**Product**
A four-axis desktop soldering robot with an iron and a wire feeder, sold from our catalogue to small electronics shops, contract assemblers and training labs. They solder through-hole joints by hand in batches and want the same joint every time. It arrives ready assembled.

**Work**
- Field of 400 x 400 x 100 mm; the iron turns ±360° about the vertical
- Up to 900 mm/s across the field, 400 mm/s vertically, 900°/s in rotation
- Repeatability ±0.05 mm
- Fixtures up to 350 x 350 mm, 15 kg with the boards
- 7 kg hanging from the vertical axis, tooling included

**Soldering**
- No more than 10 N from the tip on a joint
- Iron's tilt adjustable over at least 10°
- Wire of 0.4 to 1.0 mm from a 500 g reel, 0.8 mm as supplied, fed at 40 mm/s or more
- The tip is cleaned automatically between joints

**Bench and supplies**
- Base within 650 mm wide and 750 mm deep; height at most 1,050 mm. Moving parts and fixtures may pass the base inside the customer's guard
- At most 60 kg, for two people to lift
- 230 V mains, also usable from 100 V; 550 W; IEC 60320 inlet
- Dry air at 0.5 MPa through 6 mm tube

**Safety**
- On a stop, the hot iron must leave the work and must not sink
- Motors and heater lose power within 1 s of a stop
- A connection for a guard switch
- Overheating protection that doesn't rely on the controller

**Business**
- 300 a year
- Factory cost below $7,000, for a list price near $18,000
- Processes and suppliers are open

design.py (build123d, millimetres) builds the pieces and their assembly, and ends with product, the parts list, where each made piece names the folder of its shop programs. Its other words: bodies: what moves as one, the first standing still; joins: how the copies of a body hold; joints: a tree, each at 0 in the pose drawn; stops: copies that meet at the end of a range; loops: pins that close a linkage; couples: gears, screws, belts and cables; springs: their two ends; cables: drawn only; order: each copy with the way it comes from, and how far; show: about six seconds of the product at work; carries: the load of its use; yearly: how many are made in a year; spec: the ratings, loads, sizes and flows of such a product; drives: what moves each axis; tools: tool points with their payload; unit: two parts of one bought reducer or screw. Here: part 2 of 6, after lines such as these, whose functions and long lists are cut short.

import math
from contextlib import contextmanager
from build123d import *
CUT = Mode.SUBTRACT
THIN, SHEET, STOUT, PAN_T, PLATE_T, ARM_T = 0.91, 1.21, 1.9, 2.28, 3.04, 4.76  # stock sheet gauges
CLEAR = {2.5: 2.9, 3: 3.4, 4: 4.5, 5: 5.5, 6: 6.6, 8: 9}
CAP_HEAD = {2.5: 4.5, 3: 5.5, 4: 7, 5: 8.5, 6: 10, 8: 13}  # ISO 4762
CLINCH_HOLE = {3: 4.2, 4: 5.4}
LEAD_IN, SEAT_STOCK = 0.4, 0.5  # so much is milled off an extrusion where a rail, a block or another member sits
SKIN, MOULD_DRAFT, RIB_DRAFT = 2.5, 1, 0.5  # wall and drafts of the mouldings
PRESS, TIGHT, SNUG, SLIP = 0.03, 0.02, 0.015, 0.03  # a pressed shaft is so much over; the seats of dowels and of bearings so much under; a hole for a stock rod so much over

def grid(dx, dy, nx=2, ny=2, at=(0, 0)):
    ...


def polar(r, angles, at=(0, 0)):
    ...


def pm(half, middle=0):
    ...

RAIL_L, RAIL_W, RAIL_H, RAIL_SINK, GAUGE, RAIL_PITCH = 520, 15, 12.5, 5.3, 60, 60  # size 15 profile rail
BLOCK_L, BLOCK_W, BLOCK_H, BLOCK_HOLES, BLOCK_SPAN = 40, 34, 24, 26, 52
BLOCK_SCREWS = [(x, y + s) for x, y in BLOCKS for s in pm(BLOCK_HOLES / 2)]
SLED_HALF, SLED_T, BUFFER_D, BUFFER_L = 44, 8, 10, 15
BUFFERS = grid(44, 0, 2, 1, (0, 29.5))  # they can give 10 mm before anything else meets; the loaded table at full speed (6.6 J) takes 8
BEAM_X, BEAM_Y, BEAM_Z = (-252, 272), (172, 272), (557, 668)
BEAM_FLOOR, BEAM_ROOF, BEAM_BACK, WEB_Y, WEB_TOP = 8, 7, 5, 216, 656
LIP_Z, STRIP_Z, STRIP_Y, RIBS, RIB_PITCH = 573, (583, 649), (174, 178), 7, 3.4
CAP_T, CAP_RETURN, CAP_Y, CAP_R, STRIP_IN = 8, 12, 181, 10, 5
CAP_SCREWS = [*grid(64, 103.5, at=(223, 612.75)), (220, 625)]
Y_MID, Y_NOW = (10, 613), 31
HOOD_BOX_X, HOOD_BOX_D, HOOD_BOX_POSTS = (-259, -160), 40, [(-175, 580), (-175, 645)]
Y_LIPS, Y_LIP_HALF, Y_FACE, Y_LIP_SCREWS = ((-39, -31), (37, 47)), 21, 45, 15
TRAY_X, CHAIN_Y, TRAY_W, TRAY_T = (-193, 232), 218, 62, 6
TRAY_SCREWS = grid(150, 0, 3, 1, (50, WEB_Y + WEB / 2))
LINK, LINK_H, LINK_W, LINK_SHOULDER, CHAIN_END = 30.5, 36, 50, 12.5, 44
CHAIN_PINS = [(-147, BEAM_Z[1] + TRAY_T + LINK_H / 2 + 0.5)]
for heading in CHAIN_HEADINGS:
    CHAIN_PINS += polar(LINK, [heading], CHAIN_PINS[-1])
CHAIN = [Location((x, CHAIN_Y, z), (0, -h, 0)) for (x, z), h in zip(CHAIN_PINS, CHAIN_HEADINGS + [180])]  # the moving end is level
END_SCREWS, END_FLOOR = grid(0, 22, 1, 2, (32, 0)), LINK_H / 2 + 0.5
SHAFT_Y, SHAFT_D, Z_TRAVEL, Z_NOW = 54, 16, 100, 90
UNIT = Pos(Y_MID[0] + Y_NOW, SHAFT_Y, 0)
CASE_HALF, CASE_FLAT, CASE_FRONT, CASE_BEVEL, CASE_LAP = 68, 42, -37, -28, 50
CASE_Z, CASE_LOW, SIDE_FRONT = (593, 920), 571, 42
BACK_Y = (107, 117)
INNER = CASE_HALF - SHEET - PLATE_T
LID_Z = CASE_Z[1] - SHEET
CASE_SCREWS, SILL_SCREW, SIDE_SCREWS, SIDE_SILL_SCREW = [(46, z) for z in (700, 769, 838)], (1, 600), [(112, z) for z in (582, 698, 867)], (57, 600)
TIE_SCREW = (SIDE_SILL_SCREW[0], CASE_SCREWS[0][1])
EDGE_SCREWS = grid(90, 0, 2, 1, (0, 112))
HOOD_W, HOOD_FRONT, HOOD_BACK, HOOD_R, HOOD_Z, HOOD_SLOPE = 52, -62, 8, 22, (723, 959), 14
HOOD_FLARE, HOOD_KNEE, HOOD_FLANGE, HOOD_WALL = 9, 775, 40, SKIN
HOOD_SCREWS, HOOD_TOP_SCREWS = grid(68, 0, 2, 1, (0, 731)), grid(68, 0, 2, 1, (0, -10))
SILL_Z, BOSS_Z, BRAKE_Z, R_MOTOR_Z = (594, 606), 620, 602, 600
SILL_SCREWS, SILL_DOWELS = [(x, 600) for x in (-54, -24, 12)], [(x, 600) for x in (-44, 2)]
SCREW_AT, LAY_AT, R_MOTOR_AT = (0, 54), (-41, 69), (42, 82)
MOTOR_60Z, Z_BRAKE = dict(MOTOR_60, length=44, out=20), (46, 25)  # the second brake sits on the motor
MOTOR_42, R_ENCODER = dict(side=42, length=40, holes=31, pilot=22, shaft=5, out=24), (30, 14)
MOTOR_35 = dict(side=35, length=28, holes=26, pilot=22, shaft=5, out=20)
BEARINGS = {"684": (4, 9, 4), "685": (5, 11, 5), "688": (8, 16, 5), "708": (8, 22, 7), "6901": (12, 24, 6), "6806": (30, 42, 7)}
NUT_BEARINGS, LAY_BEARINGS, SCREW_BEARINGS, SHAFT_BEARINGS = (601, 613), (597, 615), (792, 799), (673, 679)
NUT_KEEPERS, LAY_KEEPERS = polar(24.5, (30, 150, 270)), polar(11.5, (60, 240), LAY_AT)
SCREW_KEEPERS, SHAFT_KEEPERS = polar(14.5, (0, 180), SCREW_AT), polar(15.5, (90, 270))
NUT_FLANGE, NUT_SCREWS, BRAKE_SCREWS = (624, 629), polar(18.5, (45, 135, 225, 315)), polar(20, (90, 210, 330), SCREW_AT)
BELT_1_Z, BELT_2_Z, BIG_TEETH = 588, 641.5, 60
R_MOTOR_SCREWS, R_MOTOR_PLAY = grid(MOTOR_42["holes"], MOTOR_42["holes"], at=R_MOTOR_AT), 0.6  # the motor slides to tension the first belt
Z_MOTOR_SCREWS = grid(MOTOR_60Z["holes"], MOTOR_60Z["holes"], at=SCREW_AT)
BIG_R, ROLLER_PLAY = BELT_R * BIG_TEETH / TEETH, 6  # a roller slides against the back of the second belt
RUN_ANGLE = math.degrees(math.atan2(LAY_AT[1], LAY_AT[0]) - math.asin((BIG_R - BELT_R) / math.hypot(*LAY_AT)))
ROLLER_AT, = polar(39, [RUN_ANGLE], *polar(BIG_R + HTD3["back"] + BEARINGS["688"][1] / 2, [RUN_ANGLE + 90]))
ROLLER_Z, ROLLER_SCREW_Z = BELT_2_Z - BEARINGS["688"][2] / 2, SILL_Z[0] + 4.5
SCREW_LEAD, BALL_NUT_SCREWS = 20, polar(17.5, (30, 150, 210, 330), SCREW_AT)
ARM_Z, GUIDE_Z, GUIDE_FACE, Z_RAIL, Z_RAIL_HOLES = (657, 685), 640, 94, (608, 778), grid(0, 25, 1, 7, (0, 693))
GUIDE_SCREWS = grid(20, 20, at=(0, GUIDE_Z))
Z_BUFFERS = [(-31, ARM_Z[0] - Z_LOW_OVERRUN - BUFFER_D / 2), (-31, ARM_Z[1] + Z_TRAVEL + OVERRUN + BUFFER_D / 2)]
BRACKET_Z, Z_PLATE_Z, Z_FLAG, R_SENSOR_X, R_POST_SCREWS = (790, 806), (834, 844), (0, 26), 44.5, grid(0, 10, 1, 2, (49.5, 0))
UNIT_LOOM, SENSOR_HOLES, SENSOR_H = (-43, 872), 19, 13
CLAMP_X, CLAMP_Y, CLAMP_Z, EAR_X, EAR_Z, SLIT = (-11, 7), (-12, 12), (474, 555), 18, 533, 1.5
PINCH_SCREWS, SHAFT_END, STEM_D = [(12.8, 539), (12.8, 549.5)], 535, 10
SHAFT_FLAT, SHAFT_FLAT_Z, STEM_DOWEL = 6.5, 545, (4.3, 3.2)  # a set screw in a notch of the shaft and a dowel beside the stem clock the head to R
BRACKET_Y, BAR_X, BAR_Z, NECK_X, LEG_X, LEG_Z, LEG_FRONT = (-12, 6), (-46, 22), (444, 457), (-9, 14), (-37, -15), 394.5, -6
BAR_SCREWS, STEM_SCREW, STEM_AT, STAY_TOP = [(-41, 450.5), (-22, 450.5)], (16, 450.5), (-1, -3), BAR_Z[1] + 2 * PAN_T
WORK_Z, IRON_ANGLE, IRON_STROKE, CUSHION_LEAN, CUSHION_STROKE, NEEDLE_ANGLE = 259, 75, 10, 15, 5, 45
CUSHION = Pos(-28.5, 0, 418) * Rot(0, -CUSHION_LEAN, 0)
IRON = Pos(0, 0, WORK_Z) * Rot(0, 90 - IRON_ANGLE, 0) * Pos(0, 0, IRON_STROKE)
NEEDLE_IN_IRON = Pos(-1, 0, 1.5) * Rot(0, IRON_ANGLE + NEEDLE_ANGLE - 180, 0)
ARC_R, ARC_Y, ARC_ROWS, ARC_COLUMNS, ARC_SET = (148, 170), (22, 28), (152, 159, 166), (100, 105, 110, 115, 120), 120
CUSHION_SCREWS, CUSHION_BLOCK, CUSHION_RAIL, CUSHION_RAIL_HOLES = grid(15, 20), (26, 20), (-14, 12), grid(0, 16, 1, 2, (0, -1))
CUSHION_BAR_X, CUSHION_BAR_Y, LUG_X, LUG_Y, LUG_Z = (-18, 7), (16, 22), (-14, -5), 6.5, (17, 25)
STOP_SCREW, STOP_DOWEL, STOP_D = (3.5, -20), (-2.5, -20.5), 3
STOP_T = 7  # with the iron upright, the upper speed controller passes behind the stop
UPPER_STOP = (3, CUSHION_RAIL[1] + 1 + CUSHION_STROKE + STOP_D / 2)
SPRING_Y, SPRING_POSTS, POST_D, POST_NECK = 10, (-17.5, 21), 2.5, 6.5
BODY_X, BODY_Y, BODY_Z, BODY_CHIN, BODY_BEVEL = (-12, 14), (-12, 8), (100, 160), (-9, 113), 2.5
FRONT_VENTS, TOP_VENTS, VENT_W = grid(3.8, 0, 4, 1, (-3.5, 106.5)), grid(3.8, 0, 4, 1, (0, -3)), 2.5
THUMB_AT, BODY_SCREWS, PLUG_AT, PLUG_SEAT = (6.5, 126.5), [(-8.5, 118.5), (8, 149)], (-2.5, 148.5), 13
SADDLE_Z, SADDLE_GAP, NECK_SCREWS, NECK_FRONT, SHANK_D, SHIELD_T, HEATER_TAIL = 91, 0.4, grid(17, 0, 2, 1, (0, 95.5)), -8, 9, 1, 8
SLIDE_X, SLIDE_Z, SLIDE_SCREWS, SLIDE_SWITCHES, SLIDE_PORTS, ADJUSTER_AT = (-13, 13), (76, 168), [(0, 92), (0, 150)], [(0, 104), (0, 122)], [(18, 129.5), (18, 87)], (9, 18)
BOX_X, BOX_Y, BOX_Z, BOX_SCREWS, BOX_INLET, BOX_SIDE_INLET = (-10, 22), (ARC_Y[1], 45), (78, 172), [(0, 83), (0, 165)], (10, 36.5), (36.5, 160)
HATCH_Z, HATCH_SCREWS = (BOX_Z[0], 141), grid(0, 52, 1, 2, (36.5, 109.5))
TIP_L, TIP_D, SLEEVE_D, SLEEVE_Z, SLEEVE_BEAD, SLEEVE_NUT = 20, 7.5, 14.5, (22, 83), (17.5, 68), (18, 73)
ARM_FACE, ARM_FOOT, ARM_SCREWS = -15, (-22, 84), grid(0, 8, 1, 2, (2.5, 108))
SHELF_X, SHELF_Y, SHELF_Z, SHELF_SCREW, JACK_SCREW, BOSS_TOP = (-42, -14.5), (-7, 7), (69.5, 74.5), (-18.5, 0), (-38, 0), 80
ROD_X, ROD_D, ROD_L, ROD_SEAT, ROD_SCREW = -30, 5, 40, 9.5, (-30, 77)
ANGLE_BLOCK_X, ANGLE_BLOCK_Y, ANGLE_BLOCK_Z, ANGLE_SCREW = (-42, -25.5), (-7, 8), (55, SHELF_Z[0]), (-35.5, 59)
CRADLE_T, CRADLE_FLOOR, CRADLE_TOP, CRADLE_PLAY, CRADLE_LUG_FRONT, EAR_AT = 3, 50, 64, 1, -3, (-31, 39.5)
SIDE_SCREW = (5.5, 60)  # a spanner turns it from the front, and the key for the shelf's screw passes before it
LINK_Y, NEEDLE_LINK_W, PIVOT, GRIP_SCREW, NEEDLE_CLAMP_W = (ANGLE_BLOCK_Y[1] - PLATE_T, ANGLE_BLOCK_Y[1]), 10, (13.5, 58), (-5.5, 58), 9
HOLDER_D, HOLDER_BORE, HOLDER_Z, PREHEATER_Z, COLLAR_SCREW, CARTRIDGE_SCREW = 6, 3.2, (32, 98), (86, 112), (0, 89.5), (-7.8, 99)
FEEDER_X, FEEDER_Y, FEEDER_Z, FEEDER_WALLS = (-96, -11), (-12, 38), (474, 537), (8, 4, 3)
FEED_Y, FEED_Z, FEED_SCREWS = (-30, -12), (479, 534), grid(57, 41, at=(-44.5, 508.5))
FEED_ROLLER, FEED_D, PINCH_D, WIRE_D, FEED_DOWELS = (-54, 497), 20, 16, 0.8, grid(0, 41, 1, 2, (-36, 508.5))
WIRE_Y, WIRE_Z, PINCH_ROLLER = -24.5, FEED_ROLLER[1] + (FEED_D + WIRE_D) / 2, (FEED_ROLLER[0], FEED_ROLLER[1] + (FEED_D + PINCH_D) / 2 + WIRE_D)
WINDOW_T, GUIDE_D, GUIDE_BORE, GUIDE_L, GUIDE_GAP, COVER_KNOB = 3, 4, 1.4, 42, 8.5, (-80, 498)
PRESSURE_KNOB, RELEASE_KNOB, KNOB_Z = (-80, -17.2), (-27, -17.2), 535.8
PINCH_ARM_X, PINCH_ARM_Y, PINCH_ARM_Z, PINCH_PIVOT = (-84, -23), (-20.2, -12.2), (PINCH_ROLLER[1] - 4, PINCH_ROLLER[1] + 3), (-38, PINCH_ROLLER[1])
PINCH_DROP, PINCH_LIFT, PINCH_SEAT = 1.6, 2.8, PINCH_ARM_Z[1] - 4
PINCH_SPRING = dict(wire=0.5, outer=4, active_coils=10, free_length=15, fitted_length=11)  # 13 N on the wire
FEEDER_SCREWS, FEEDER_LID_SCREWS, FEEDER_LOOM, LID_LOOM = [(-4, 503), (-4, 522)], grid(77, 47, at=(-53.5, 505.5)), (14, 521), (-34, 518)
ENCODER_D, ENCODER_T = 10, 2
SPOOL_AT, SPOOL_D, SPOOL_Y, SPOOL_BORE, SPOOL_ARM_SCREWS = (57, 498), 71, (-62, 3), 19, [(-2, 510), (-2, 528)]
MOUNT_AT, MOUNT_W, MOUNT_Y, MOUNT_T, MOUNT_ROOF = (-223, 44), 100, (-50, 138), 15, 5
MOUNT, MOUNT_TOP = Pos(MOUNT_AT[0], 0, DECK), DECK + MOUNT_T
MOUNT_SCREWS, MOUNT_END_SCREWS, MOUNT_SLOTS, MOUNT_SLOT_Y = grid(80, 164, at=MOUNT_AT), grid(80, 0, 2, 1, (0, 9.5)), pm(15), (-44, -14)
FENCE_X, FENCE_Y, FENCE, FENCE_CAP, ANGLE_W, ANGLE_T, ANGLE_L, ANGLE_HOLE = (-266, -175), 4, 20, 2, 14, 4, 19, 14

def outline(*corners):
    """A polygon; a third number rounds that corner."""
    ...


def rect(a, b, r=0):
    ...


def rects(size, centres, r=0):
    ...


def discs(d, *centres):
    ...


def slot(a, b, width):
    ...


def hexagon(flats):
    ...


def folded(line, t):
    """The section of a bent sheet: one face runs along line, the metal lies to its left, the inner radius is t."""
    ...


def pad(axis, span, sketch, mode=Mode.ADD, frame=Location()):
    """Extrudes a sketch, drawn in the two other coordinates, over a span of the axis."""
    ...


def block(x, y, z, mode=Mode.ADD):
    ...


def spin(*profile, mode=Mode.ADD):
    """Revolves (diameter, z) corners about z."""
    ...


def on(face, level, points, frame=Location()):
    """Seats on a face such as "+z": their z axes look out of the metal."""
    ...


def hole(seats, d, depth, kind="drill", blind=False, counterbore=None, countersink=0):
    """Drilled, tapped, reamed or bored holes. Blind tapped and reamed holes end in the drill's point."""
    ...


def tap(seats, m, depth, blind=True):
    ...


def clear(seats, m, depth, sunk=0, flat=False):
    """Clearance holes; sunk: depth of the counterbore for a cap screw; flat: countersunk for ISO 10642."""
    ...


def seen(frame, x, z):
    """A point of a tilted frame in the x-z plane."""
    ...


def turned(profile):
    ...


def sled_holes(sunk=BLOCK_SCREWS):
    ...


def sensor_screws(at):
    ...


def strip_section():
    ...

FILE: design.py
STRIP_X = (BEAM_X[0] + CAP_RETURN - STRIP_IN + 0.3, BEAM_X[1] - CAP_RETURN + STRIP_IN - 0.3)


def make_strip():
    with BuildPart() as strip:
        pad("x", STRIP_X, strip_section())
    return strip.part


def cap_section(side):
    plan = [(-CAP_RETURN, BEAM_Y[0]), (CAP_T, BEAM_Y[0], CAP_R), (CAP_T, BEAM_Y[1], 3), (0, BEAM_Y[1]), (0, CAP_Y), (-CAP_RETURN, CAP_Y)]
    return outline(*[(side * p[0], *p[1:]) for p in plan])


def cap(side):
    """A beam cap, with its inner face at x = 0; both are lengths of one extrusion."""
    inward, outward = ("-x", "+x") if side > 0 else ("+x", "-x")
    with BuildPart() as body:
        pad("z", BEAM_Z, cap_section(side))
        middle = sum(STRIP_Y) / 2
        pad("x", sorted((-side * CAP_RETURN, side * (STRIP_IN - CAP_RETURN))), slot((middle, STRIP_Z[0] + 2), (middle, STRIP_Z[1] - 2), 4.3), CUT)
        clear(on(outward, side * CAP_T, CAP_SCREWS if side > 0 else CAP_SCREWS[:4]), 3, CAP_T)
        tap(on(inward, 0, [(WEB_Y - z, Y_MID[1] + y) for y, z in BUFFERS]), 4, 5)
    return body.part


def make_right_cap():
    return cap(1)


def make_left_cap():
    return cap(-1)


def open_box(x, y, z, t, wings=True):
    """A sheet folded up on four sides from a floor at z[0]; the walls across x run on to close the corners."""
    pad("y", (y[0] + 2 * t, y[1] - 2 * t), folded([(x[0], z[1]), (x[0], z[0]), (x[1], z[0]), (x[1], z[1])], t))
    pad("x", (x[0] + 3 * t, x[1] - 3 * t), folded([(y[0], z[1]), (y[0], z[0]), (y[1], z[0]), (y[1], z[1])], t))
    if wings:
        for wall in ((y[0], y[0] + t), (y[1] - t, y[1])):
            block(x, wall, (z[0] + 3 * t, z[1]))


MOTOR_COVER = Plane((0, BEAM_Y[1] + HOOD_BOX_D + SHEET, 0), x_dir=(1, 0, 0), z_dir=(0, -1, 0)).location


def make_motor_cover():
    with BuildPart() as cover:
        open_box(HOOD_BOX_X, (BEAM_Z[0] + 2, BEAM_Z[1] - 2), (0, HOOD_BOX_D + SHEET - 0.3), SHEET)
        clear(on("-z", 0, HOOD_BOX_POSTS), 4, SHEET)
        pad("z", (0, SHEET), rects((40, 4), grid(0, 9, 1, 6, (-218, Y_MID[1])), 1.9), CUT)
    return cover.part


Y_LIP_HOLES = [(x, sum(lip) / 2) for lip in Y_LIPS for x in pm(Y_LIP_SCREWS)]
Y_LIP_DOWELS = [(0, sum(lip) / 2) for lip in Y_LIPS]


def make_y_carriage():
    with BuildPart() as carriage:
        pad("z", (BLOCK_H, BLOCK_H + SLED_T), rect(pm(SLED_HALF), pm(47), 2))
        for lip in Y_LIPS:
            pad("z", (BLOCK_H + SLED_T, Y_FACE), rect(pm(Y_LIP_HALF), lip, 2))
        corners, seat = [p for p in BLOCK_SCREWS if abs(p[1]) > GAUGE / 2], BLOCK_H + SLED_T - 4.5
        pad("z", (seat, Y_FACE), rects((30, 16), [(math.copysign(BLOCK_SPAN / 2 + 10.5, x), math.copysign(46, y)) for x, y in corners], 4), CUT)
        clear(on("+z", seat, corners), 4, seat - BLOCK_H)
        sled_holes([p for p in BLOCK_SCREWS if p not in corners])
        tap(on("+z", Y_FACE, Y_LIP_HOLES), 4, 10)
        hole(on("+z", Y_FACE, Y_LIP_DOWELS), 4 - TIGHT, 6, "ream", blind=True)
    return carriage.part


def tray_section():
    half = [(TRAY_W / 2, 0, 0.5), (TRAY_W / 2, TRAY_T + 1, 0.5), (TRAY_W / 2 - 3, TRAY_T + 1, 0.4), (TRAY_W / 2 - 3, TRAY_T, 0)]
    return outline(*[(CHAIN_Y + y, z, r) for y, z, r in half], *[(CHAIN_Y - y, z, r) for y, z, r in half[::-1]])


FIXED_END_SCREWS = [(CHAIN_PINS[0][0] - x, CHAIN_Y + y) for x, y in END_SCREWS]


def make_chain_tray():
    with BuildPart() as tray:
        pad("x", TRAY_X, tray_section())
        clear(on("+z", TRAY_T, TRAY_SCREWS), 4, TRAY_T, flat=True)
        tap(on("+z", TRAY_T, FIXED_END_SCREWS), 4, TRAY_T, blind=False)
    return tray.part


CHAIN_WALL = CHAIN_Y - SHAFT_Y - BACK_Y[1]
CHAIN_BRACKET_SCREWS = [(18, END_FLOOR + 18), (34, END_FLOOR + 18)]


def make_chain_bracket():
    with BuildPart() as bracket:
        pad("x", (11, 41), folded([(-CHAIN_WALL, END_FLOOR + 27), (-CHAIN_WALL, END_FLOOR), (LINK_W / 2, END_FLOOR)], PAN_T))
        hole(on("-z", END_FLOOR, END_SCREWS), CLINCH_HOLE[4], PAN_T)
        clear(on("-y", -CHAIN_WALL, CHAIN_BRACKET_SCREWS), 4, PAN_T)
    return bracket.part


# Z and R unit

LIP_SCREWS = [(x, Y_MID[1] + z) for x, z in Y_LIP_HOLES]
LIP_DOWELS = [(x, Y_MID[1] + z) for x, z in Y_LIP_DOWELS]
BRACKET_SCREWS, Z_PLATE_SCREWS = grid(28, 0, 2, 1, (0, sum(BRACKET_Z) / 2)), grid(28, 0, 2, 1, (0, sum(Z_PLATE_Z) / 2))
BRACKET_DOWELS = grid(11, 0, 2, 1, (0, sum(BRACKET_Z) / 2))  # dowels keep the spline nut and the screw in line with the rail
BACK_LOW = CASE_LOW + SHEET
CHAIN_TAPS = [seen(UNIT.inverse() * CHAIN[-1], *p) for p in CHAIN_BRACKET_SCREWS]


def make_back_plate():
    t = BACK_Y[1] - BACK_Y[0]
    with BuildPart() as plate:
        block(pm(INNER), BACK_Y, (BACK_LOW, LID_Z))
        clear(on("-y", BACK_Y[0], LIP_SCREWS), 4, t, sunk=4.5)
        hole(on("-y", BACK_Y[0], LIP_DOWELS), 4, t, "ream")
        tap(on("-y", BACK_Y[0], Z_RAIL_HOLES), 3, t, blind=False)
        tap(on("-y", BACK_Y[0], Z_BUFFERS + CHAIN_TAPS), 4, t, blind=False)
        hole(on("-y", BACK_Y[0], [UNIT_LOOM]), 22, t, "bore")
        clear(on("+y", BACK_Y[1], SILL_SCREWS + BRACKET_SCREWS + Z_PLATE_SCREWS), 4, t, sunk=4.5)
        hole(on("-y", BACK_Y[0], SILL_DOWELS + BRACKET_DOWELS), 4 - TIGHT, t, "ream")
        tap(on("-x", -INNER, SIDE_SCREWS) + on("+x", INNER, SIDE_SCREWS) + on("+z", LID_Z, EDGE_SCREWS) + on("-z", BACK_LOW, EDGE_SCREWS), 3, 7)
    return plate.part


def case_plan(inset):
    """The right half of the housing's front, so far inside its outer face."""
    bevel = math.atan2(CASE_BEVEL - CASE_FRONT, CASE_HALF - CASE_FLAT)
    return [(CASE_FLAT - inset * math.tan(bevel / 2), CASE_FRONT + inset), (CASE_HALF - inset, CASE_BEVEL + inset * math.tan(math.pi / 4 - bevel / 2))]


def mirrored(half):
    return [*half, *[(-p[0], *p[1:]) for p in half[::-1]]]

def make_sill():
    (a, b), lap = case_plan(SHEET), CASE_HALF - SHEET
    with BuildPart() as sill:
        pad("z", SILL_Z, outline(*mirrored([(a[0], a[1] + 0.4), (lap, b[1] + 0.6, 3), (lap, SIDE_FRONT - 9), (INNER, SIDE_FRONT - 3), (INNER, BACK_Y[0])])))
        pad("z", (SILL_Z[1], BOSS_Z), discs(59))
        pad("z", (SILL_Z[1], BOSS_Z), discs(31, LAY_AT))
        pad("z", (BRAKE_Z, SILL_Z[1]), discs(47, SCREW_AT), CUT)
        pad("z", (R_MOTOR_Z, SILL_Z[1]), rect((R_MOTOR_AT[0] - 22, INNER + 9), (R_MOTOR_AT[1] - 22, BACK_Y[0] + 9), 4), CUT)
        for at, size, seat, lip in (((0, 0), "6806", NUT_BEARINGS[0], 39), (LAY_AT, "688", LAY_BEARINGS[0], 14)):
            hole(on("+z", BOSS_Z, [at]), BEARINGS[size][1] - SNUG, BOSS_Z - seat, "bore", blind=True)
            pad("z", (SILL_Z[0], seat), discs(lip, at), CUT)
        tap(on("+z", BOSS_Z, NUT_KEEPERS + LAY_KEEPERS), 4, 9)
        for (x, y), width in [(R_MOTOR_AT, MOTOR_42["pilot"] + 0.3), *[(p, CLEAR[3]) for p in R_MOTOR_SCREWS]]:
            pad("z", (SILL_Z[0], R_MOTOR_Z), slot((x - R_MOTOR_PLAY, y), (x + R_MOTOR_PLAY, y), width), CUT)
        for top, width in ((SILL_Z[1], CLEAR[4]), (ROLLER_SCREW_Z, CAP_HEAD[4] + 0.5)):
            pad("z", (SILL_Z[0], top), slot(ROLLER_AT, *polar(ROLLER_PLAY, [RUN_ANGLE - 90], ROLLER_AT), width), CUT)
        tap(on("+z", BRAKE_Z, BRAKE_SCREWS), 3, BRAKE_Z - SILL_Z[0], blind=False)
        tap(on("+z", SILL_Z[1], R_POST_SCREWS), 3, 7)
        tap(on("+y", BACK_Y[0], SILL_SCREWS), 4, 12)
        hole(on("+y", BACK_Y[0], SILL_DOWELS), 4, 7, "ream", blind=True)
        tap(on("+x", lap, [SILL_SCREW]) + on("-x", -lap, [SILL_SCREW]) + on("+x", INNER, [SIDE_SILL_SCREW]) + on("-x", -INNER, [SIDE_SILL_SCREW]), 3, 7)
    return sill.part


SPACER_L = NUT_BEARINGS[1] - NUT_BEARINGS[0] - BEARINGS["6806"][2]
BEARING_SPACER = [(39, 0), (41.9, 0), (41.9, SPACER_L), (39, SPACER_L)]
SPACER_BORE, SPACER_LAND, SPACER_COLLAR, SPACER_STEP = 30.1, 33.5, 38.6, 1
SPACER_END = [(SPACER_BORE, LEAD_IN), (SPACER_BORE + 2 * LEAD_IN, 0), (SPACER_LAND, 0), (SPACER_LAND, SPACER_STEP), (SPACER_COLLAR, SPACER_STEP)]
INNER_SPACER = SPACER_END + [(d, SPACER_L - z) for d, z in SPACER_END[::-1]]


def make_bearing_spacer():
    return turned(BEARING_SPACER)


def make_inner_spacer():
    """It backs the upper bearing's inner ring while the spline nut is pressed in; until then its collar centres it in the outer spacer."""
    return turned(INNER_SPACER)


LAY_Z = (BELT_1_Z - 12, BELT_2_Z + 6)
LAY_FLATS = ((LAY_Z[0], LAY_Z[0] + 10), (LAY_Z[1] - 22, LAY_Z[1]))
LAYSHAFT = [(0, LAY_Z[0]), (7.2, LAY_Z[0]), (8, LAY_Z[0] + 0.4), (8, LAY_BEARINGS[0] + 5), (10, LAY_BEARINGS[0] + 5), (10, LAY_BEARINGS[1]), (8, LAY_BEARINGS[1]), (8, LAY_Z[1] - 0.4), (7.2, LAY_Z[1]), (0, LAY_Z[1])]


def make_layshaft():
    with BuildPart() as shaft:
        spin(*LAYSHAFT)
        for z in LAY_FLATS:
            block((3.5, 5), pm(5), z, CUT)
    return shaft.part


ROLLER_TOP = ROLLER_Z + BEARINGS["688"][2]
ROLLER_POST = [(0, SILL_Z[1]), (12, SILL_Z[1]), (12, ROLLER_Z - 4), (10, ROLLER_Z - 3), (10, ROLLER_Z), (8, ROLLER_Z), (8, ROLLER_TOP - 0.6), (7.4, ROLLER_TOP - 0.2), (0, ROLLER_TOP - 0.2)]


def make_roller_post():
    with BuildPart() as post:
        spin(*ROLLER_POST)
        tap(on("-z", SILL_Z[1], [(0, 0)]) + on("+z", ROLLER_POST[-1][1], [(0, 0)]), 4, 10)
    return post.part


def make_home_flag():
    with BuildPart() as flag:
        pad("z", (0, THIN), discs(45))
        pad("z", (0, THIN), rect((0, 35), pm(3), 1))
        pad("z", (0, THIN), discs(26.3), CUT)
        clear(on("+z", THIN, NUT_SCREWS), 3, THIN)
    return flag.part


R_SENSOR_Z = NUT_FLANGE[1] + THIN / 2


def make_sensor_post():
    top = R_SENSOR_Z + 12
    with BuildPart() as post:
        pad("z", (SILL_Z[1], top), rect((R_SENSOR_X, R_SENSOR_X + 10), pm(10), 1))
        clear(on("+z", top, R_POST_SCREWS), 3, top - SILL_Z[1])
        tap(on("-x", R_SENSOR_X, [(0, R_SENSOR_Z + s) for s in pm(SENSOR_HOLES / 2)]), 3, 6)
    return post.part


def make_lifting_block():
    low, high = ARM_Z
    with BuildPart() as arm:
        pad("z", ARM_Z, outline((20, -20, 19), (20, 28, 8), (23, 36, 8), (23, 72, 8), (16, 82, 8), (16, GUIDE_FACE), (-24, GUIDE_FACE, 7), (-24, 103, 1), (-37, 103, 3), (-37, 84, 6), (-23, 70, 8), (-23, 36, 8), (-20, 28, 8), (-20, -20, 19)))
        block(pm(16), (GUIDE_FACE - 7, GUIDE_FACE), (GUIDE_Z - 15, low))
        hole(on("+z", high, [(0, 0)]), BEARINGS["6901"][1] - SNUG, high - SHAFT_BEARINGS[0], "bore", blind=True)
        pad("z", ARM_Z, discs(21), CUT)
        hole(on("+z", high, [SCREW_AT]), 26.05, high - low, "bore")
        tap(on("+z", high, SHAFT_KEEPERS), 4, 9)
        hole(on("+z", high, [Z_FLAG]), 3 - TIGHT, 10, "ream", blind=True)
        tap(on("-z", low, BALL_NUT_SCREWS), 4, 10)
        clear(on("-y", GUIDE_FACE - 7, GUIDE_SCREWS), 3, 7)
    return arm.part


def make_screw_bracket():
    with BuildPart() as bracket:
        pad("z", BRACKET_Z, outline(*mirrored([(21, SCREW_AT[1] - 18, 8), (21, BACK_Y[0])])))
        hole(on("+z", BRACKET_Z[1], [SCREW_AT]), BEARINGS["708"][1] - SNUG, BRACKET_Z[1] - SCREW_BEARINGS[0], "bore", blind=True)
        pad("z", BRACKET_Z, discs(19, SCREW_AT), CUT)
        tap(on("+z", BRACKET_Z[1], SCREW_KEEPERS), 4, 9)
        tap(on("+y", BACK_Y[0], BRACKET_SCREWS), 4, 12)
        hole(on("+y", BACK_Y[0], BRACKET_DOWELS), 4, 7, "ream", blind=True)
    return bracket.part


def make_motor_shelf():
    t = Z_PLATE_Z[1] - Z_PLATE_Z[0]
    with BuildPart() as shelf:
        pad("z", Z_PLATE_Z, outline(*mirrored([(31, Z_FLAG[1] - 7, 5), (31, BACK_Y[0])])))
        hole(on("+z", Z_PLATE_Z[1], [SCREW_AT]), MOTOR_60Z["pilot"] + 0.05, t, "bore")
        tap(on("+z", Z_PLATE_Z[1], Z_MOTOR_SCREWS), 4, t, blind=False)
        tap(on("+z", Z_PLATE_Z[1], sensor_screws(Z_FLAG)), 3, t, blind=False)
        tap(on("+y", BACK_Y[0], Z_PLATE_SCREWS), 4, 12)
    return shelf.part


def make_side_plate():
    with BuildPart() as side:
        pad("x", (0, PLATE_T), rect((SIDE_FRONT, BACK_Y[1]), (CASE_LOW, LID_Z)))
        clear(on("+x", PLATE_T, SIDE_SCREWS + [SIDE_SILL_SCREW, TIE_SCREW]), 3, PLATE_T)
        tap(on("+x", PLATE_T, CASE_SCREWS), 3, PLATE_T, blind=False)
    return side.part


def make_belt_guard():
    with BuildPart() as guard:
        pad("x", pm(INNER - 0.2), folded([(SIDE_FRONT, SILL_Z[0] - 0.3), (SIDE_FRONT, CASE_LOW), (BACK_Y[1], CASE_LOW)], SHEET))
        clear(on("-z", CASE_LOW, EDGE_SCREWS), 3, SHEET)
    return guard.part


def make_front_cover():
    half = [*case_plan(0), (CASE_HALF, CASE_LAP)]
    with BuildPart() as cover:
        pad("z", (CASE_Z[0], LID_Z), folded([*[(-x, y) for x, y in half[::-1]], *half], SHEET))
        clear(on("+x", CASE_HALF, CASE_SCREWS + [SILL_SCREW]) + on("-x", -CASE_HALF, CASE_SCREWS + [SILL_SCREW]), 3, SHEET)
        hole(on("-y", CASE_FRONT, HOOD_SCREWS), CLINCH_HOLE[3], SHEET)
    return cover.part


def make_lid():
    lap = CASE_HALF - SHEET
    with BuildPart() as lid:
        pad("z", (LID_Z, CASE_Z[1]), outline(*mirrored([*[(*p, 2) for p in case_plan(0)], (CASE_HALF, CASE_LAP - 2), (lap, CASE_LAP + 2), (lap, BACK_Y[1], 1)])))
        clear(on("+z", CASE_Z[1], EDGE_SCREWS), 3, SHEET)
        hole(on("+z", CASE_Z[1], HOOD_TOP_SCREWS), CLINCH_HOLE[3], SHEET)
    return lid.part


def hood_body(wall, past):
    """The hood's round-nosed trunk, flared at the foot and cut to a slope on top; its sides have draft toward the nose."""
    def section(flare):
        nose, back = ((HOOD_W / 2 - wall + (y - CASE_FRONT) * math.tan(math.radians(MOULD_DRAFT)), y) for y in (HOOD_FRONT + wall - flare, HOOD_BACK + past))
        return outline(*[(s * nose[0], nose[1], HOOD_R - wall) for s in pm(1)], *[(-s * back[0], back[1]) for s in pm(1)])
    rows = [(HOOD_Z[0] - past, HOOD_FLARE), (HOOD_KNEE, 0), (HOOD_Z[1] + 5, 0)]
    top, fall = HOOD_Z[1] - wall, math.tan(math.radians(HOOD_SLOPE))
    with BuildPart() as body:
        loft([Plane.XY.offset(z) * section(flare) for z, flare in rows], ruled=True)
        pad("x", pm(HOOD_W), outline((HOOD_BACK + 20, top + 20 * fall), (HOOD_BACK + 20, top + 30), (HOOD_BACK - 100, top + 30), (HOOD_BACK - 100, top - 100 * fall)), CUT)
        fillet([e for e in body.faces().sort_by(Axis.Z)[-1].edges() if e.center().Y < HOOD_BACK + past - 1], 6 - wall)
    return body.part


def make_hood():
    low, top = HOOD_Z[0] + 3, CASE_Z[1] + HOOD_WALL
    with BuildPart() as hood:
        add(hood_body(0, 0))
        pad("y", (CASE_FRONT - HOOD_WALL, CASE_FRONT), outline((-HOOD_FLANGE, low, 2), (HOOD_FLANGE, low, 2), (HOOD_FLANGE, top), (-HOOD_FLANGE, top)))
        pad("z", (CASE_Z[1], top), outline(*mirrored([(HOOD_FLANGE, CASE_FRONT), (HOOD_FLANGE - 1, HOOD_BACK)])))
        add(hood_body(HOOD_WALL, 1), mode=CUT)
        block(pm(HOOD_W), (CASE_FRONT, HOOD_BACK + 5), (HOOD_Z[0] - 5, CASE_Z[1]), CUT)
        clear(on("-y", CASE_FRONT - HOOD_WALL, HOOD_SCREWS) + on("+z", top, HOOD_TOP_SCREWS), 3, HOOD_WALL)
    return hood.part


# Head

def make_shaft_clamp():
    with BuildPart() as clamp:
        pad("y", CLAMP_Y, outline((CLAMP_X[0], CLAMP_Z[0]), (CLAMP_X[1], CLAMP_Z[0]), (CLAMP_X[1], EAR_Z, 4), (EAR_X, EAR_Z), (EAR_X, CLAMP_Z[1]), (CLAMP_X[0], CLAMP_Z[1])))
        hole(on("+z", CLAMP_Z[1], [(0, 0)]), SHAFT_D, CLAMP_Z[1] - SHAFT_END, "bore", blind=True)
        slit((CLAMP_X[1] + 0.6, EAR_X), 0, (EAR_Z - 5, CLAMP_Z[1]))
        clear(on("-y", CLAMP_Y[0], PINCH_SCREWS), 4, -CLAMP_Y[0], sunk=4)
        tap(on("+y", CLAMP_Y[1], PINCH_SCREWS), 4, CLAMP_Y[1], blind=False)
        hole(on("-z", CLAMP_Z[0], [STEM_AT]), STEM_D, 20, "ream", blind=True)
        hole(on("-z", CLAMP_Z[0], [STEM_DOWEL]), 2.5 - TIGHT, 6, "ream", blind=True)
        tap(on("+y", CLAMP_Y[1], [(0, SHAFT_FLAT_Z)]), 4, CLAMP_Y[1] - SHAFT_FLAT, blind=False)
        clear(on("+x", CLAMP_X[1], FEEDER_SCREWS), 4, CLAMP_X[1] - CLAMP_X[0], sunk=4.5)
        tap(on("+y", CLAMP_Y[1], SPOOL_ARM_SCREWS), 4, 9)
    return clamp.part


def slit(x, y, z):
    """A saw cut that opens a clamp toward +x."""
    block(x, pm(SLIT / 2, y), z, CUT)


STEM = [(0, BAR_Z[0]), (STEM_D - 1, BAR_Z[0]), (STEM_D - 0.02, BAR_Z[0] + 0.5), (STEM_D - 0.02, CLAMP_Z[0]), (STEM_D + PRESS, CLAMP_Z[0] + 0.5), (STEM_D + PRESS, CLAMP_Z[0] + 18), (STEM_D - 1, CLAMP_Z[0] + 19), (0, CLAMP_Z[0] + 19)]


def make_stem():
    return turned(STEM)


def make_head_bracket():
    t, leg = BRACKET_Y[1] - BRACKET_Y[0], BRACKET_Y[1] - LEG_FRONT
    bar = [(BAR_X[1], BAR_Z[0]), (BAR_X[1], BAR_Z[1]), (NECK_X[1], BAR_Z[1], 3), (NECK_X[1], CLAMP_Z[0]), (NECK_X[0], CLAMP_Z[0]), (NECK_X[0], BAR_Z[1], 3), (BAR_X[0], BAR_Z[1]), (BAR_X[0], BAR_Z[0])]
    with BuildPart() as bracket:
        pad("y", (BRACKET_Y[0], LEG_FRONT), outline(*bar))
        pad("y", (LEG_FRONT, BRACKET_Y[1]), outline(*bar, (LEG_X[0], LEG_Z), (LEG_X[1], LEG_Z), (LEG_X[1], BAR_Z[0], 3)))
        hole(on("+z", CLAMP_Z[0], [STEM_AT]), STEM_D, CLAMP_Z[0] - BAR_Z[0], "ream")
        hole(on("+z", CLAMP_Z[0], [STEM_DOWEL]), 2.5, 5, "ream", blind=True)
        slit((STEM_AT[0] + 4, BAR_X[1]), STEM_AT[1], (BAR_Z[0], CLAMP_Z[0]))
        clear(on("-y", BRACKET_Y[0], [STEM_SCREW]), 4, t / 2, sunk=4)
        tap(on("+y", BRACKET_Y[1], [STEM_SCREW]), 4, t / 2, blind=False)
        clear(on("-y", BRACKET_Y[0], BAR_SCREWS), 3, t, sunk=4)
        clear(on("-y", LEG_FRONT, CUSHION_SCREWS, CUSHION), 2.5, leg, sunk=3)
        clear(on("-y", LEG_FRONT, [STOP_SCREW], CUSHION), 3, leg)
        hole(on("+y", BRACKET_Y[1], [STOP_DOWEL], CUSHION), 2.5 - TIGHT, leg, "ream")
        hole(on("+y", BRACKET_Y[1], [UPPER_STOP], CUSHION), STOP_D - TIGHT, 8, "ream", blind=True)
    return bracket.part


def make_cable_stay():
    back = BRACKET_Y[1] + PAN_T
    with BuildPart() as stay:
        pad("x", (BAR_X[0], NECK_X[0] - 3), folded([(back, BAR_SCREWS[0][1] - 4), (back, STAY_TOP), (-10, STAY_TOP)], PAN_T))
        block((-70, BAR_X[0]), (-10, back - 3 * PAN_T), (STAY_TOP - PAN_T, STAY_TOP))
        tap(on("-y", BRACKET_Y[1], BAR_SCREWS), 3, PAN_T, blind=False)
        hole(on("+z", STAY_TOP, [(-64, -5), (-53, -5)]), 3.5, PAN_T)  # for cable ties
    return stay.part


def arc_holes(*columns):
    """In each column of the angle plate a screw stands between two dowels."""
    inner, middle, outer = (polar(r, columns, (0, -IRON_STROKE)) for r in ARC_ROWS)
    return middle, inner + outer


ARC_SCREW, ARC_DOWELS = ([seen(CUSHION.inverse() * IRON, *p) for p in points] for points in arc_holes(ARC_SET))


def make_cushion_bar():
    """Carries the slide's rail in front and the angle plate behind; the spring pulls on its lug."""
    (left, right), t, low, high = CUSHION_BAR_X, CUSHION_BAR_Y[1] - CUSHION_BAR_Y[0], CUSHION_RAIL[0], CUSHION_RAIL[1] + 1
    with BuildPart() as bar:
        pad("y", CUSHION_BAR_Y, outline((left, low, 1), (right, low, 1), (right, high, 1), (LUG_X[1], high, 3.5), (LUG_X[1], LUG_Z[1]), (LUG_X[0], LUG_Z[1]), (LUG_X[0], high + 1, 3.5), (left, high - 4, 3)))
        block(LUG_X, (LUG_Y, CUSHION_BAR_Y[0]), LUG_Z)
        clear(on("+y", CUSHION_BAR_Y[1], CUSHION_RAIL_HOLES), 3, t, flat=True)
        tap(on("+y", CUSHION_BAR_Y[1], ARC_SCREW), 3, t, blind=False)
        hole(on("+y", CUSHION_BAR_Y[1], ARC_DOWELS), 3 - TIGHT, t, "ream")
        tap(on("-x", LUG_X[0], [(SPRING_Y, SPRING_POSTS[1])]), 3, 5)
    return bar.part


def make_cushion_stop():
    """Behind the foot of the bracket: the cushion's rail rests on it, and it anchors the spring."""
    (left, right), top = (LUG_X[0], CUSHION_BAR_X[1]), CUSHION_RAIL[0]
    low = SPRING_POSTS[0] - 3
    with BuildPart() as stop:
        pad("y", (BRACKET_Y[1], BRACKET_Y[1] + STOP_T), outline((left, top), (left, low), (right, low - (right - left) * math.tan(math.radians(CUSHION_LEAN)), 1), (right, top)))
        tap(on("-y", BRACKET_Y[1], [STOP_SCREW]), 3, STOP_T, blind=False)
        hole(on("-y", BRACKET_Y[1], [STOP_DOWEL]), 2.5, STOP_T, "ream")
        tap(on("-x", left, [(SPRING_Y, SPRING_POSTS[0])]), 3, 5)
    return stop.part


SPRING_COILS, SPRING_FREE, SPRING_L, SPRING_D, SPRING_WIRE = 48, 27, SPRING_POSTS[1] - SPRING_POSTS[0] - POST_D, 4, 0.4
SPRING_AT = Pos(LUG_X[0] - POST_NECK, SPRING_Y, SPRING_POSTS[0] + POST_D / 2)


def make_cushion_spring():
    """An extension spring; its hooks lie in the necks of the posts."""
    return turned([(SPRING_D - 2 * SPRING_WIRE, 0), (SPRING_D, 0), (SPRING_D, SPRING_L), (SPRING_D - 2 * SPRING_WIRE, SPRING_L)])


def make_angle_plate():
    """Its arc is centred on the joint that is soldered; each column of holes tilts the iron by five degrees."""
    centre, t, (screw_holes, dowel_holes) = (0, -IRON_STROKE), ARC_Y[1] - ARC_Y[0], arc_holes(*ARC_COLUMNS)
    with BuildSketch() as arc:
        with Locations(centre):
            Circle(ARC_R[1])
            Circle(ARC_R[0], mode=CUT)
        add(outline(centre, *polar(250, (90, ARC_COLUMNS[-1] + 2), centre)), mode=Mode.INTERSECT)
        add(rect(SLIDE_X, BOX_Z, 2))
        fillet([v for v in arc.vertices() if abs(v.X - SLIDE_X[0]) < 0.01 and 130 < v.Y < 165], 3.5)
    with BuildPart() as plate:
        pad("y", ARC_Y, arc.sketch)
        clear(on("+y", ARC_Y[1], screw_holes), 3, t)
        hole(on("+y", ARC_Y[1], dowel_holes), 3, t, "ream")
        clear(on("+y", ARC_Y[1], SLIDE_SCREWS), 3, t, flat=True)
        tap(on("+y", ARC_Y[1], BOX_SCREWS), 3, t, blind=False)
        hole(on("+y", ARC_Y[1], SLIDE_SWITCHES), 8, t)
    return plate.part


def make_slide_cover():
    """The box in which the leads of the slide's switches are joined to their cable."""
    room = (HATCH_SCREWS[0][1] + 5, HATCH_SCREWS[1][1] - 5)
    with BuildPart() as cover:
        pad("x", BOX_X, rect(BOX_Y, BOX_Z, 1))
        pad("x", (BOX_X[0] + 4, BOX_X[1]), rect((BOX_Y[0] + 3, BOX_Y[1] - 3), room, 4.5), CUT)
        clear(on("+y", BOX_Y[1], BOX_SCREWS), 3, BOX_Y[1] - BOX_Y[0], sunk=6)
        tap(on("+x", BOX_X[1], HATCH_SCREWS), 3, 5.5)
        hole(on("-y", BOX_Y[0], SLIDE_SWITCHES), 8, 7)
        hole(on("+z", BOX_Z[1], [BOX_INLET]), 6.5, BOX_Z[1] - room[1] + 3)
        hole(on("+x", BOX_X[1], [BOX_SIDE_INLET]), 6.5, BOX_X[1] - BOX_INLET[0], blind=True)
    return cover.part


def make_cover_hatch():
    with BuildPart() as hatch:
        pad("x", (BOX_X[1], BOX_X[1] + SHEET), rect(BOX_Y, HATCH_Z, 1))
        clear(on("-x", BOX_X[1], HATCH_SCREWS), 3, SHEET)
    return hatch.part


SEAT_D = SHANK_D + 2 * SHIELD_T


def make_iron_body():
    """Its lower end is a saddle, into which the clamp draws the heater's shank."""
    (front, back), right, t = BODY_Y, BODY_X[1], BODY_Y[1] - BODY_Y[0]
    with BuildPart() as body:
        pad("x", BODY_X, outline((BODY_CHIN[0], BODY_Z[0]), (SADDLE_GAP, BODY_Z[0]), (SADDLE_GAP, SADDLE_Z), (back, SADDLE_Z), (back, BODY_Z[1]), (front, BODY_Z[1]), (front, BODY_CHIN[1])))
        pad("z", BODY_Z, outline((right - BODY_BEVEL, front), (right, front), (right, front + BODY_BEVEL)), CUT)
        pad("z", (SADDLE_Z, BODY_Z[0]), discs(SEAT_D), CUT)
        for x, z in FRONT_VENTS:
            pad("y", (front, -2.5), slot((x, z - 3.2), (x, z + 3.2), VENT_W), CUT)
        for x, y in TOP_VENTS:
            pad("z", (BODY_Z[1] - 6, BODY_Z[1]), slot((x, y - 5), (x, y + 5), VENT_W), CUT)
        hole(on("-z", BODY_Z[0], [(0, 0)]), 7.2, 55, blind=True)  # for the heater's leads and the air that cools them
        tap(on("-y", SADDLE_GAP, NECK_SCREWS), 3, back - SADDLE_GAP, blind=False)
        tap(on("-x", BODY_X[0], ARM_SCREWS), 3, 6)
        clear(on("-y", front, [THUMB_AT]), 4, t)
        clear(on("-y", front, BODY_SCREWS), 2.5, t, sunk=3)
        hole(on("-y", front, [PLUG_AT]), 8, PLUG_SEAT, "bore", blind=True)
    return body.part


def make_heater_clamp():
    with BuildPart() as clamp:
        pad("z", (SADDLE_Z, BODY_Z[0] - 0.5), rect(pm(11.5), (NECK_FRONT, -SADDLE_GAP)) - discs(SEAT_D))
        clear(on("-y", NECK_FRONT, NECK_SCREWS), 3, -NECK_FRONT - SADDLE_GAP)
    return clamp.part


NUT_D = 20.5  # over the corners of the sleeve's hexagon
SLEEVE = [(7.7, SLEEVE_Z[0]), (SLEEVE_D - 2, SLEEVE_Z[0]), (SLEEVE_D, SLEEVE_Z[0] + 1), (SLEEVE_D, SLEEVE_BEAD[1]), (SLEEVE_BEAD[0], SLEEVE_BEAD[1] + 1.5), (SLEEVE_BEAD[0], SLEEVE_NUT[1]), (NUT_D, SLEEVE_NUT[1] + 1), (NUT_D, SLEEVE_Z[1]),
          (12, SLEEVE_Z[1]), (12, SLEEVE_Z[1] - 11), (11, SLEEVE_Z[1] - 11), (11, SLEEVE_Z[0] + 1.5), (7.7, SLEEVE_Z[0] + 1.5)]  # M12 x 1 at the top


def make_sleeve():
    with BuildPart() as sleeve:
        spin(*SLEEVE)
        pad("z", SLEEVE_Z, hexagon(SLEEVE_NUT[0]), Mode.INTERSECT)
    return sleeve.part


def make_needle_arm():
    top = ARM_SCREWS[1][1] + 4.5
    with BuildPart() as arm:
        pad("y", (-5, 7), outline((BODY_X[0], top), (ARM_FACE, top), (ARM_FACE, ARM_FOOT[1], 3.5), (*ARM_FOOT, 1), (ARM_FOOT[0], SHELF_Z[1]), (BODY_X[0], SHELF_Z[1])))
        tap(on("-z", SHELF_Z[1], [SHELF_SCREW]), 3, 6)
        clear(on("-x", ARM_FACE, ARM_SCREWS), 3, BODY_X[0] - ARM_FACE, flat=True)
    return arm.part


def make_needle_shelf():
    """Swings on its screw to aim the needle sideways; the jack screw sets the height, and the screw in the boss locks the rod."""
    t = SHELF_Z[1] - SHELF_Z[0]
    with BuildPart() as shelf:
        pad("z", SHELF_Z, rect(SHELF_X, SHELF_Y, 1))
        pad("z", (SHELF_Z[1], BOSS_TOP), rect(pm(4, ROD_X), (-6.5, 4.5), 1))
        hole(on("+z", BOSS_TOP, [(ROD_X, 0)]), ROD_D + SLIP, BOSS_TOP - SHELF_Z[0], "ream")
        clear(on("-z", SHELF_Z[0], [SHELF_SCREW, JACK_SCREW]), 3, t)
        tap(on("-y", -6.5, [ROD_SCREW]), 2.5, 4.5, blind=False)
    return shelf.part


def make_angle_block():
    with BuildPart() as body:
        pad("y", ANGLE_BLOCK_Y, rect(ANGLE_BLOCK_X, ANGLE_BLOCK_Z, 1))
        hole(on("+z", ANGLE_BLOCK_Z[1], [(ROD_X, 0)]), ROD_D - TIGHT, ROD_SEAT, "ream", blind=True)
        tap(on("+z", ANGLE_BLOCK_Z[1], [JACK_SCREW]), 3, 6)
        clear(on("-y", ANGLE_BLOCK_Y[0], [ANGLE_SCREW]), 2.5, ANGLE_BLOCK_Y[1] - ANGLE_BLOCK_Y[0], sunk=2.5)
    return body.part


CRADLE_Y, CRADLE_LUG = (ANGLE_BLOCK_Y[1], ANGLE_BLOCK_Y[1] + CRADLE_T), (ANGLE_BLOCK_X[1] + CRADLE_PLAY, ANGLE_BLOCK_X[1] + CRADLE_PLAY + CRADLE_T)

def make_needle_cradle():
    """The screw in its lug pushes it along the angle block, toward the tip; the screw through the block locks it."""
    left, (x, z), ear = ANGLE_BLOCK_X[0], ANGLE_SCREW, pm(4.5, EAR_AT[0])
    with BuildPart() as cradle:
        pad("y", CRADLE_Y, outline((left, CRADLE_TOP), (left, CRADLE_FLOOR), (ear[0], CRADLE_FLOOR, 2), (ear[0], EAR_AT[1] - 4.5, 4), (ear[1], EAR_AT[1] - 4.5, 4), (ear[1], CRADLE_FLOOR), (CRADLE_LUG[1], ANGLE_BLOCK_Z[0]), (CRADLE_LUG[1], CRADLE_TOP)))
        pad("y", (ANGLE_BLOCK_Y[0], CRADLE_Y[0]), outline((left, ANGLE_BLOCK_Z[0]), (left, CRADLE_FLOOR), (ear[1], CRADLE_FLOOR), (CRADLE_LUG[1], ANGLE_BLOCK_Z[0]), (CRADLE_LUG[1], CRADLE_TOP), (CRADLE_LUG[0], CRADLE_TOP), (CRADLE_LUG[0], ANGLE_BLOCK_Z[0], 2.1)))
        block((left, CRADLE_LUG[1]), (ANGLE_BLOCK_Y[0], CRADLE_LUG_FRONT), (ANGLE_BLOCK_Z[0], CRADLE_TOP), CUT)
        pad("y", CRADLE_Y, slot((x - CRADLE_PLAY, z), (x + CRADLE_PLAY, z), 3.3), CUT)
        tap(on("-y", CRADLE_Y[0], [EAR_AT]), 3, CRADLE_T, blind=False)
        tap(on("+x", CRADLE_LUG[1], [SIDE_SCREW]), 2.5, CRADLE_T, blind=False)
    return cradle.part


def make_needle_link():
    pivot = seen(NEEDLE_IN_IRON, *PIVOT)
    with BuildPart() as link:
        pad("y", LINK_Y, slot(EAR_AT, pivot, NEEDLE_LINK_W))
        clear(on("-y", LINK_Y[0], [EAR_AT]), 3, PLATE_T)
        tap(on("-y", LINK_Y[0], [pivot]), 3, PLATE_T, blind=False)
    return link.part


def make_needle_clamp():
    """It and the link swing on their screws from 35 to 60 degrees; the holder slides in it until the needle points at the tip."""
    front, z = -LINK_Y[0], pm(NEEDLE_CLAMP_W / 2, PIVOT[1])
    with BuildPart() as clamp:
        pad("y", (front, LINK_Y[0]), rect((GRIP_SCREW[0] - 4, PIVOT[0] + 4.5), z, 3.5))
        hole(on("+z", z[1], [(0, 0)]), HOLDER_D + SLIP, NEEDLE_CLAMP_W, "ream")
        slit((GRIP_SCREW[0] - 4, 0), 0, z)
        clear(on("-y", front, [PIVOT]), 3, -2 * front, sunk=3)
        clear(on("-y", front, [GRIP_SCREW]), 2.5, -front, sunk=2)
        tap(on("+y", LINK_Y[0], [GRIP_SCREW]), 2.5, LINK_Y[0], blind=False)
    return clamp.part


def make_needle_holder():
    with BuildPart() as holder:
        pad("z", HOLDER_Z, discs(HOLDER_D))
        pad("z", HOLDER_Z, discs(HOLDER_BORE), CUT)
        tap(on("-z", HOLDER_Z[0], [(0, 0)]), 4, 7)
    return holder.part


def make_feeder_case():
    side, front, top = FEEDER_WALLS
    with BuildPart() as case:
        pad("y", FEEDER_Y, rect(FEEDER_X, FEEDER_Z, 1))
        pad("y", (FEEDER_Y[0] + front, FEEDER_Y[1]), rect((FEEDER_X[0] + side, FEEDER_X[1] - side), (FEEDER_Z[0] + top, FEEDER_Z[1] - top), 7), CUT)
        pad("y", FEEDER_Y, discs(MOTOR_35["pilot"] + 0.2, FEED_ROLLER), CUT)
        hole(on("+y", FEEDER_Y[0] + front, [PINCH_ROLLER]), 7, front, counterbore=(ENCODER_D + 0.1, ENCODER_T))  # for the encoder
        clear(on("-y", FEEDER_Y[0], grid(MOTOR_35["holes"], MOTOR_35["holes"], at=FEED_ROLLER)), 3, front, flat=True)
        tap(on("-y", FEEDER_Y[0], FEED_SCREWS[:2]), 3, front, blind=False)
        hole(on("-y", FEEDER_Y[0], FEED_DOWELS), 2.5 - TIGHT, front, "ream")
        tap(on("-y", FEEDER_Y[0], FEED_SCREWS[2:]) + on("+y", FEEDER_Y[1], FEEDER_LID_SCREWS), 3, 6)
        tap(on("+x", FEEDER_X[1], FEEDER_SCREWS), 4, side, blind=False)
        hole(on("-x", FEEDER_X[0], [FEEDER_LOOM]), 22, side + 3)
    return case.part


def make_feeder_lid():
    with BuildPart() as lid:
        pad("y", (FEEDER_Y[1], FEEDER_Y[1] + SHEET), rect(FEEDER_X, FEEDER_Z, 1))
        clear(on("-y", FEEDER_Y[1], FEEDER_LID_SCREWS), 3, SHEET)
        hole(on("-y", FEEDER_Y[1], [LID_LOOM]), 20, SHEET)
    return lid.part


def roller_room():
    with BuildSketch() as room:
        add(discs(PINCH_D + 4, PINCH_ROLLER))
        add(rects((2 * GUIDE_GAP + 4, 8), [(FEED_ROLLER[0], WIRE_Z)], 3))
    return room.sketch


def make_feed_block():
    t, reach, floor, roof = FEED_Y[1] - FEED_Y[0], (FEEDER_X[1] - FEEDER_X[0]) / 2 - GUIDE_GAP, PINCH_ARM_Y[0] - 0.3, PINCH_ARM_Z[1] + PINCH_LIFT
    with BuildPart() as body:
        pad("y", FEED_Y, rect(FEEDER_X, FEED_Z, 2))
        pad("y", (FEED_Y[0], FEED_Y[0] + 10), roller_room(), CUT)
        pad("y", FEED_Y, discs(FEED_D + 2, FEED_ROLLER), CUT)
        pad("y", (floor, FEED_Y[1]), rect((PINCH_ARM_X[0] - 3, PINCH_ARM_X[1] + 3), (PINCH_ARM_Z[0] - PINCH_DROP, roof), 3), CUT)
        pad("y", (floor, FEED_Y[1]), discs(PINCH_D + 2, PINCH_ROLLER), CUT)
        hole(on("+y", floor, [PINCH_PIVOT]), 3 - TIGHT, 6, "ream", blind=True)
        hole(on("+y", FEED_Y[1], FEED_DOWELS), 2.5, t, "ream")
        clear(on("-y", FEED_Y[0], FEED_SCREWS), 3, t, sunk=2)
        tap(on("-y", FEED_Y[0], [COVER_KNOB]), 3, 7)
        hole(on("-x", FEEDER_X[0], [(WIRE_Y, WIRE_Z)]) + on("+x", FEEDER_X[1], [(WIRE_Y, WIRE_Z)]), 4.1, reach)
        tap(on("+z", FEED_Z[1], [PRESSURE_KNOB, RELEASE_KNOB]), 5, FEED_Z[1] - roof, blind=False)
    return body.part


def make_pinch_arm():
    """The spring under the left knob presses it down; the right knob bears on its tail and opens the nip."""
    t = PINCH_ARM_Y[1] - PINCH_ARM_Y[0]
    with BuildSketch() as plan:
        add(rect(PINCH_ARM_X, PINCH_ARM_Z, 1))
        add(discs(14, PINCH_ROLLER))
        fillet([v for v in plan.vertices() if 4 < abs(v.X - PINCH_ROLLER[0]) < 7 and abs(v.Y - PINCH_ROLLER[1]) > 1], 3.5)
    with BuildPart() as arm:
        pad("y", PINCH_ARM_Y, plan.sketch)
        hole(on("-y", PINCH_ARM_Y[0], [PINCH_ROLLER]), BEARINGS["684"][1] - SNUG / 3, t, "bore")
        hole(on("-y", PINCH_ARM_Y[0], [PINCH_PIVOT]), 3 + SLIP, t, "ream")
        hole(on("+z", PINCH_ARM_Z[1], [PRESSURE_KNOB]), PINCH_SPRING["outer"] + 0.5, PINCH_ARM_Z[1] - PINCH_SEAT, blind=True)
    return arm.part


def make_pinch_spring():
    return ring(PINCH_SPRING["outer"] - 2 * PINCH_SPRING["wire"], PINCH_SPRING["outer"], 0, PINCH_SPRING["fitted_length"])


def make_feed_window():
    """It sits on the heads of the feed block's screws, and one knob holds it."""
    with BuildPart() as window:
        pad("y", (FEED_Y[0] - WINDOW_T, FEED_Y[0]), rect((FEEDER_X[0] + 1, FEEDER_X[1] - 0.5), (FEED_Z[0] + 1, FEED_Z[1] - 0.5), 2))
        hole(on("+y", FEED_Y[0], FEED_SCREWS), CAP_HEAD[3] + 0.5, WINDOW_T)
        clear(on("+y", FEED_Y[0], [COVER_KNOB]), 3, WINDOW_T)
    return window.part


# The feed roller's rim is knurled and the pinch roller's is smooth; they grip wire of 0.3 to 1.2
FEED_ROLLER_SECTION = [(5, 0), (FEED_D - 0.6, 0), (FEED_D, 0.3), (FEED_D, 7), (14, 7), (14, 14), (5, 14)]
PINCH_ROLLER_SECTION = [(0, 0), (PINCH_D - 0.6, 0), (PINCH_D, 0.3), (PINCH_D, 7), (5.4, 7), (5.4, 7.8), (4, 7.8), (4, 15.7), (3.6, 16), (0, 16)]


def make_feed_roller():
    with BuildPart() as roller:
        spin(*FEED_ROLLER_SECTION)
        tap(on("+x", 7, [(0, 10.5)]), 3, 5, blind=False)
    return roller.part


def make_pinch_roller():
    return turned(PINCH_ROLLER_SECTION)


def make_wire_guide():
    with BuildPart() as guide:
        spin((GUIDE_BORE, 0), (GUIDE_D, 0), (GUIDE_D, GUIDE_L), (GUIDE_BORE, GUIDE_L))
        hole(on("-z", 0, [(0, 0)]) + on("+z", GUIDE_L, [(0, 0)]), GUIDE_BORE, 2, countersink=GUIDE_D - 0.8)
    return guide.part


OUTLET = [(GUIDE_D + 0.1, 0), (8, 0), (8, 12), (5, 18), (3, 18), (3, 7), (GUIDE_D + 0.1, 7)]  # the PTFE tube screws into M3


def make_outlet_nozzle():
    return turned(OUTLET)


def make_spool_arm():
    x, z = SPOOL_AT
    with BuildPart() as arm:
        pad("y", (CLAMP_Y[1], CLAMP_Y[1] + ARM_T), outline((-9, 502, 3), (x - 20, z - 14, 6), (x + 14, z - 14, 12), (x + 14, z + 12, 6), (x - 3, z + 26, 6), (x - 3, 543, 2), (x - 19, 543, 2), (x - 19, 521, 5), (7, 521, 5), (7, 533, 2), (-9, 533, 3)))
        clear(on("-y", CLAMP_Y[1], SPOOL_ARM_SCREWS), 4, ARM_T)
        clear(on("-y", CLAMP_Y[1], [SPOOL_AT]), 6, ARM_T)
        hole(on("-y", CLAMP_Y[1], [(x - 11, 536)]), 5, ARM_T)  # for a cable tie
    return arm.part


SPINDLE_SEAT, SPINDLE_END = CLAMP_Y[1] - SPOOL_Y[1], CLAMP_Y[1] - SPOOL_Y[0] - 1
SPINDLE = [(0, 0), (25, 0), (25, SPINDLE_SEAT), (SPOOL_BORE - 0.3, SPINDLE_SEAT), (SPOOL_BORE - 0.3, SPINDLE_END - 1), (SPOOL_BORE - 2.3, SPINDLE_END), (0, SPINDLE_END)]


def make_spindle():
    with BuildPart() as spindle:
        spin(*SPINDLE)
        tap(on("-z", 0, [(0, 0)]) + on("+z", SPINDLE_END, [(0, 0)]), 6, 14)
    return spindle.part


# Tip cleaner

FENCE_FRONT, FENCE_TOP, ANGLES = FENCE_Y - FENCE / 2, MOUNT_TOP + FENCE, [MOUNT_AT[0] + x for x in MOUNT_SLOTS]
FENCE_SCREWS = [(x, FENCE_FRONT - ANGLE_HOLE) for x in ANGLES]


def mount_section():
    """A T-slot in each edge; the fence's nuts run in two of the channels underneath."""
    edge, under = MOUNT_W / 2, MOUNT_T - MOUNT_ROOF
    with BuildSketch() as section:
        add(rect(pm(edge), (0, MOUNT_T), 0.5))
        for side in (-1, 1):
            add(outline(*[(side * (edge - x), MOUNT_T / 2 + z) for x, z in ((-1, 2), (2, 2), (2, 4), (5.5, 4), (5.5, -4), (2, -4), (2, -2), (-1, -2))]), mode=CUT)
        for x, w in ((0, 15), *[(x, 7.3) for x in MOUNT_SLOTS], *[(x, 12) for x in pm(29)]):
            add(rect(pm(w / 2, x), (-1, under), 0.5), mode=CUT)
    return section.sketch
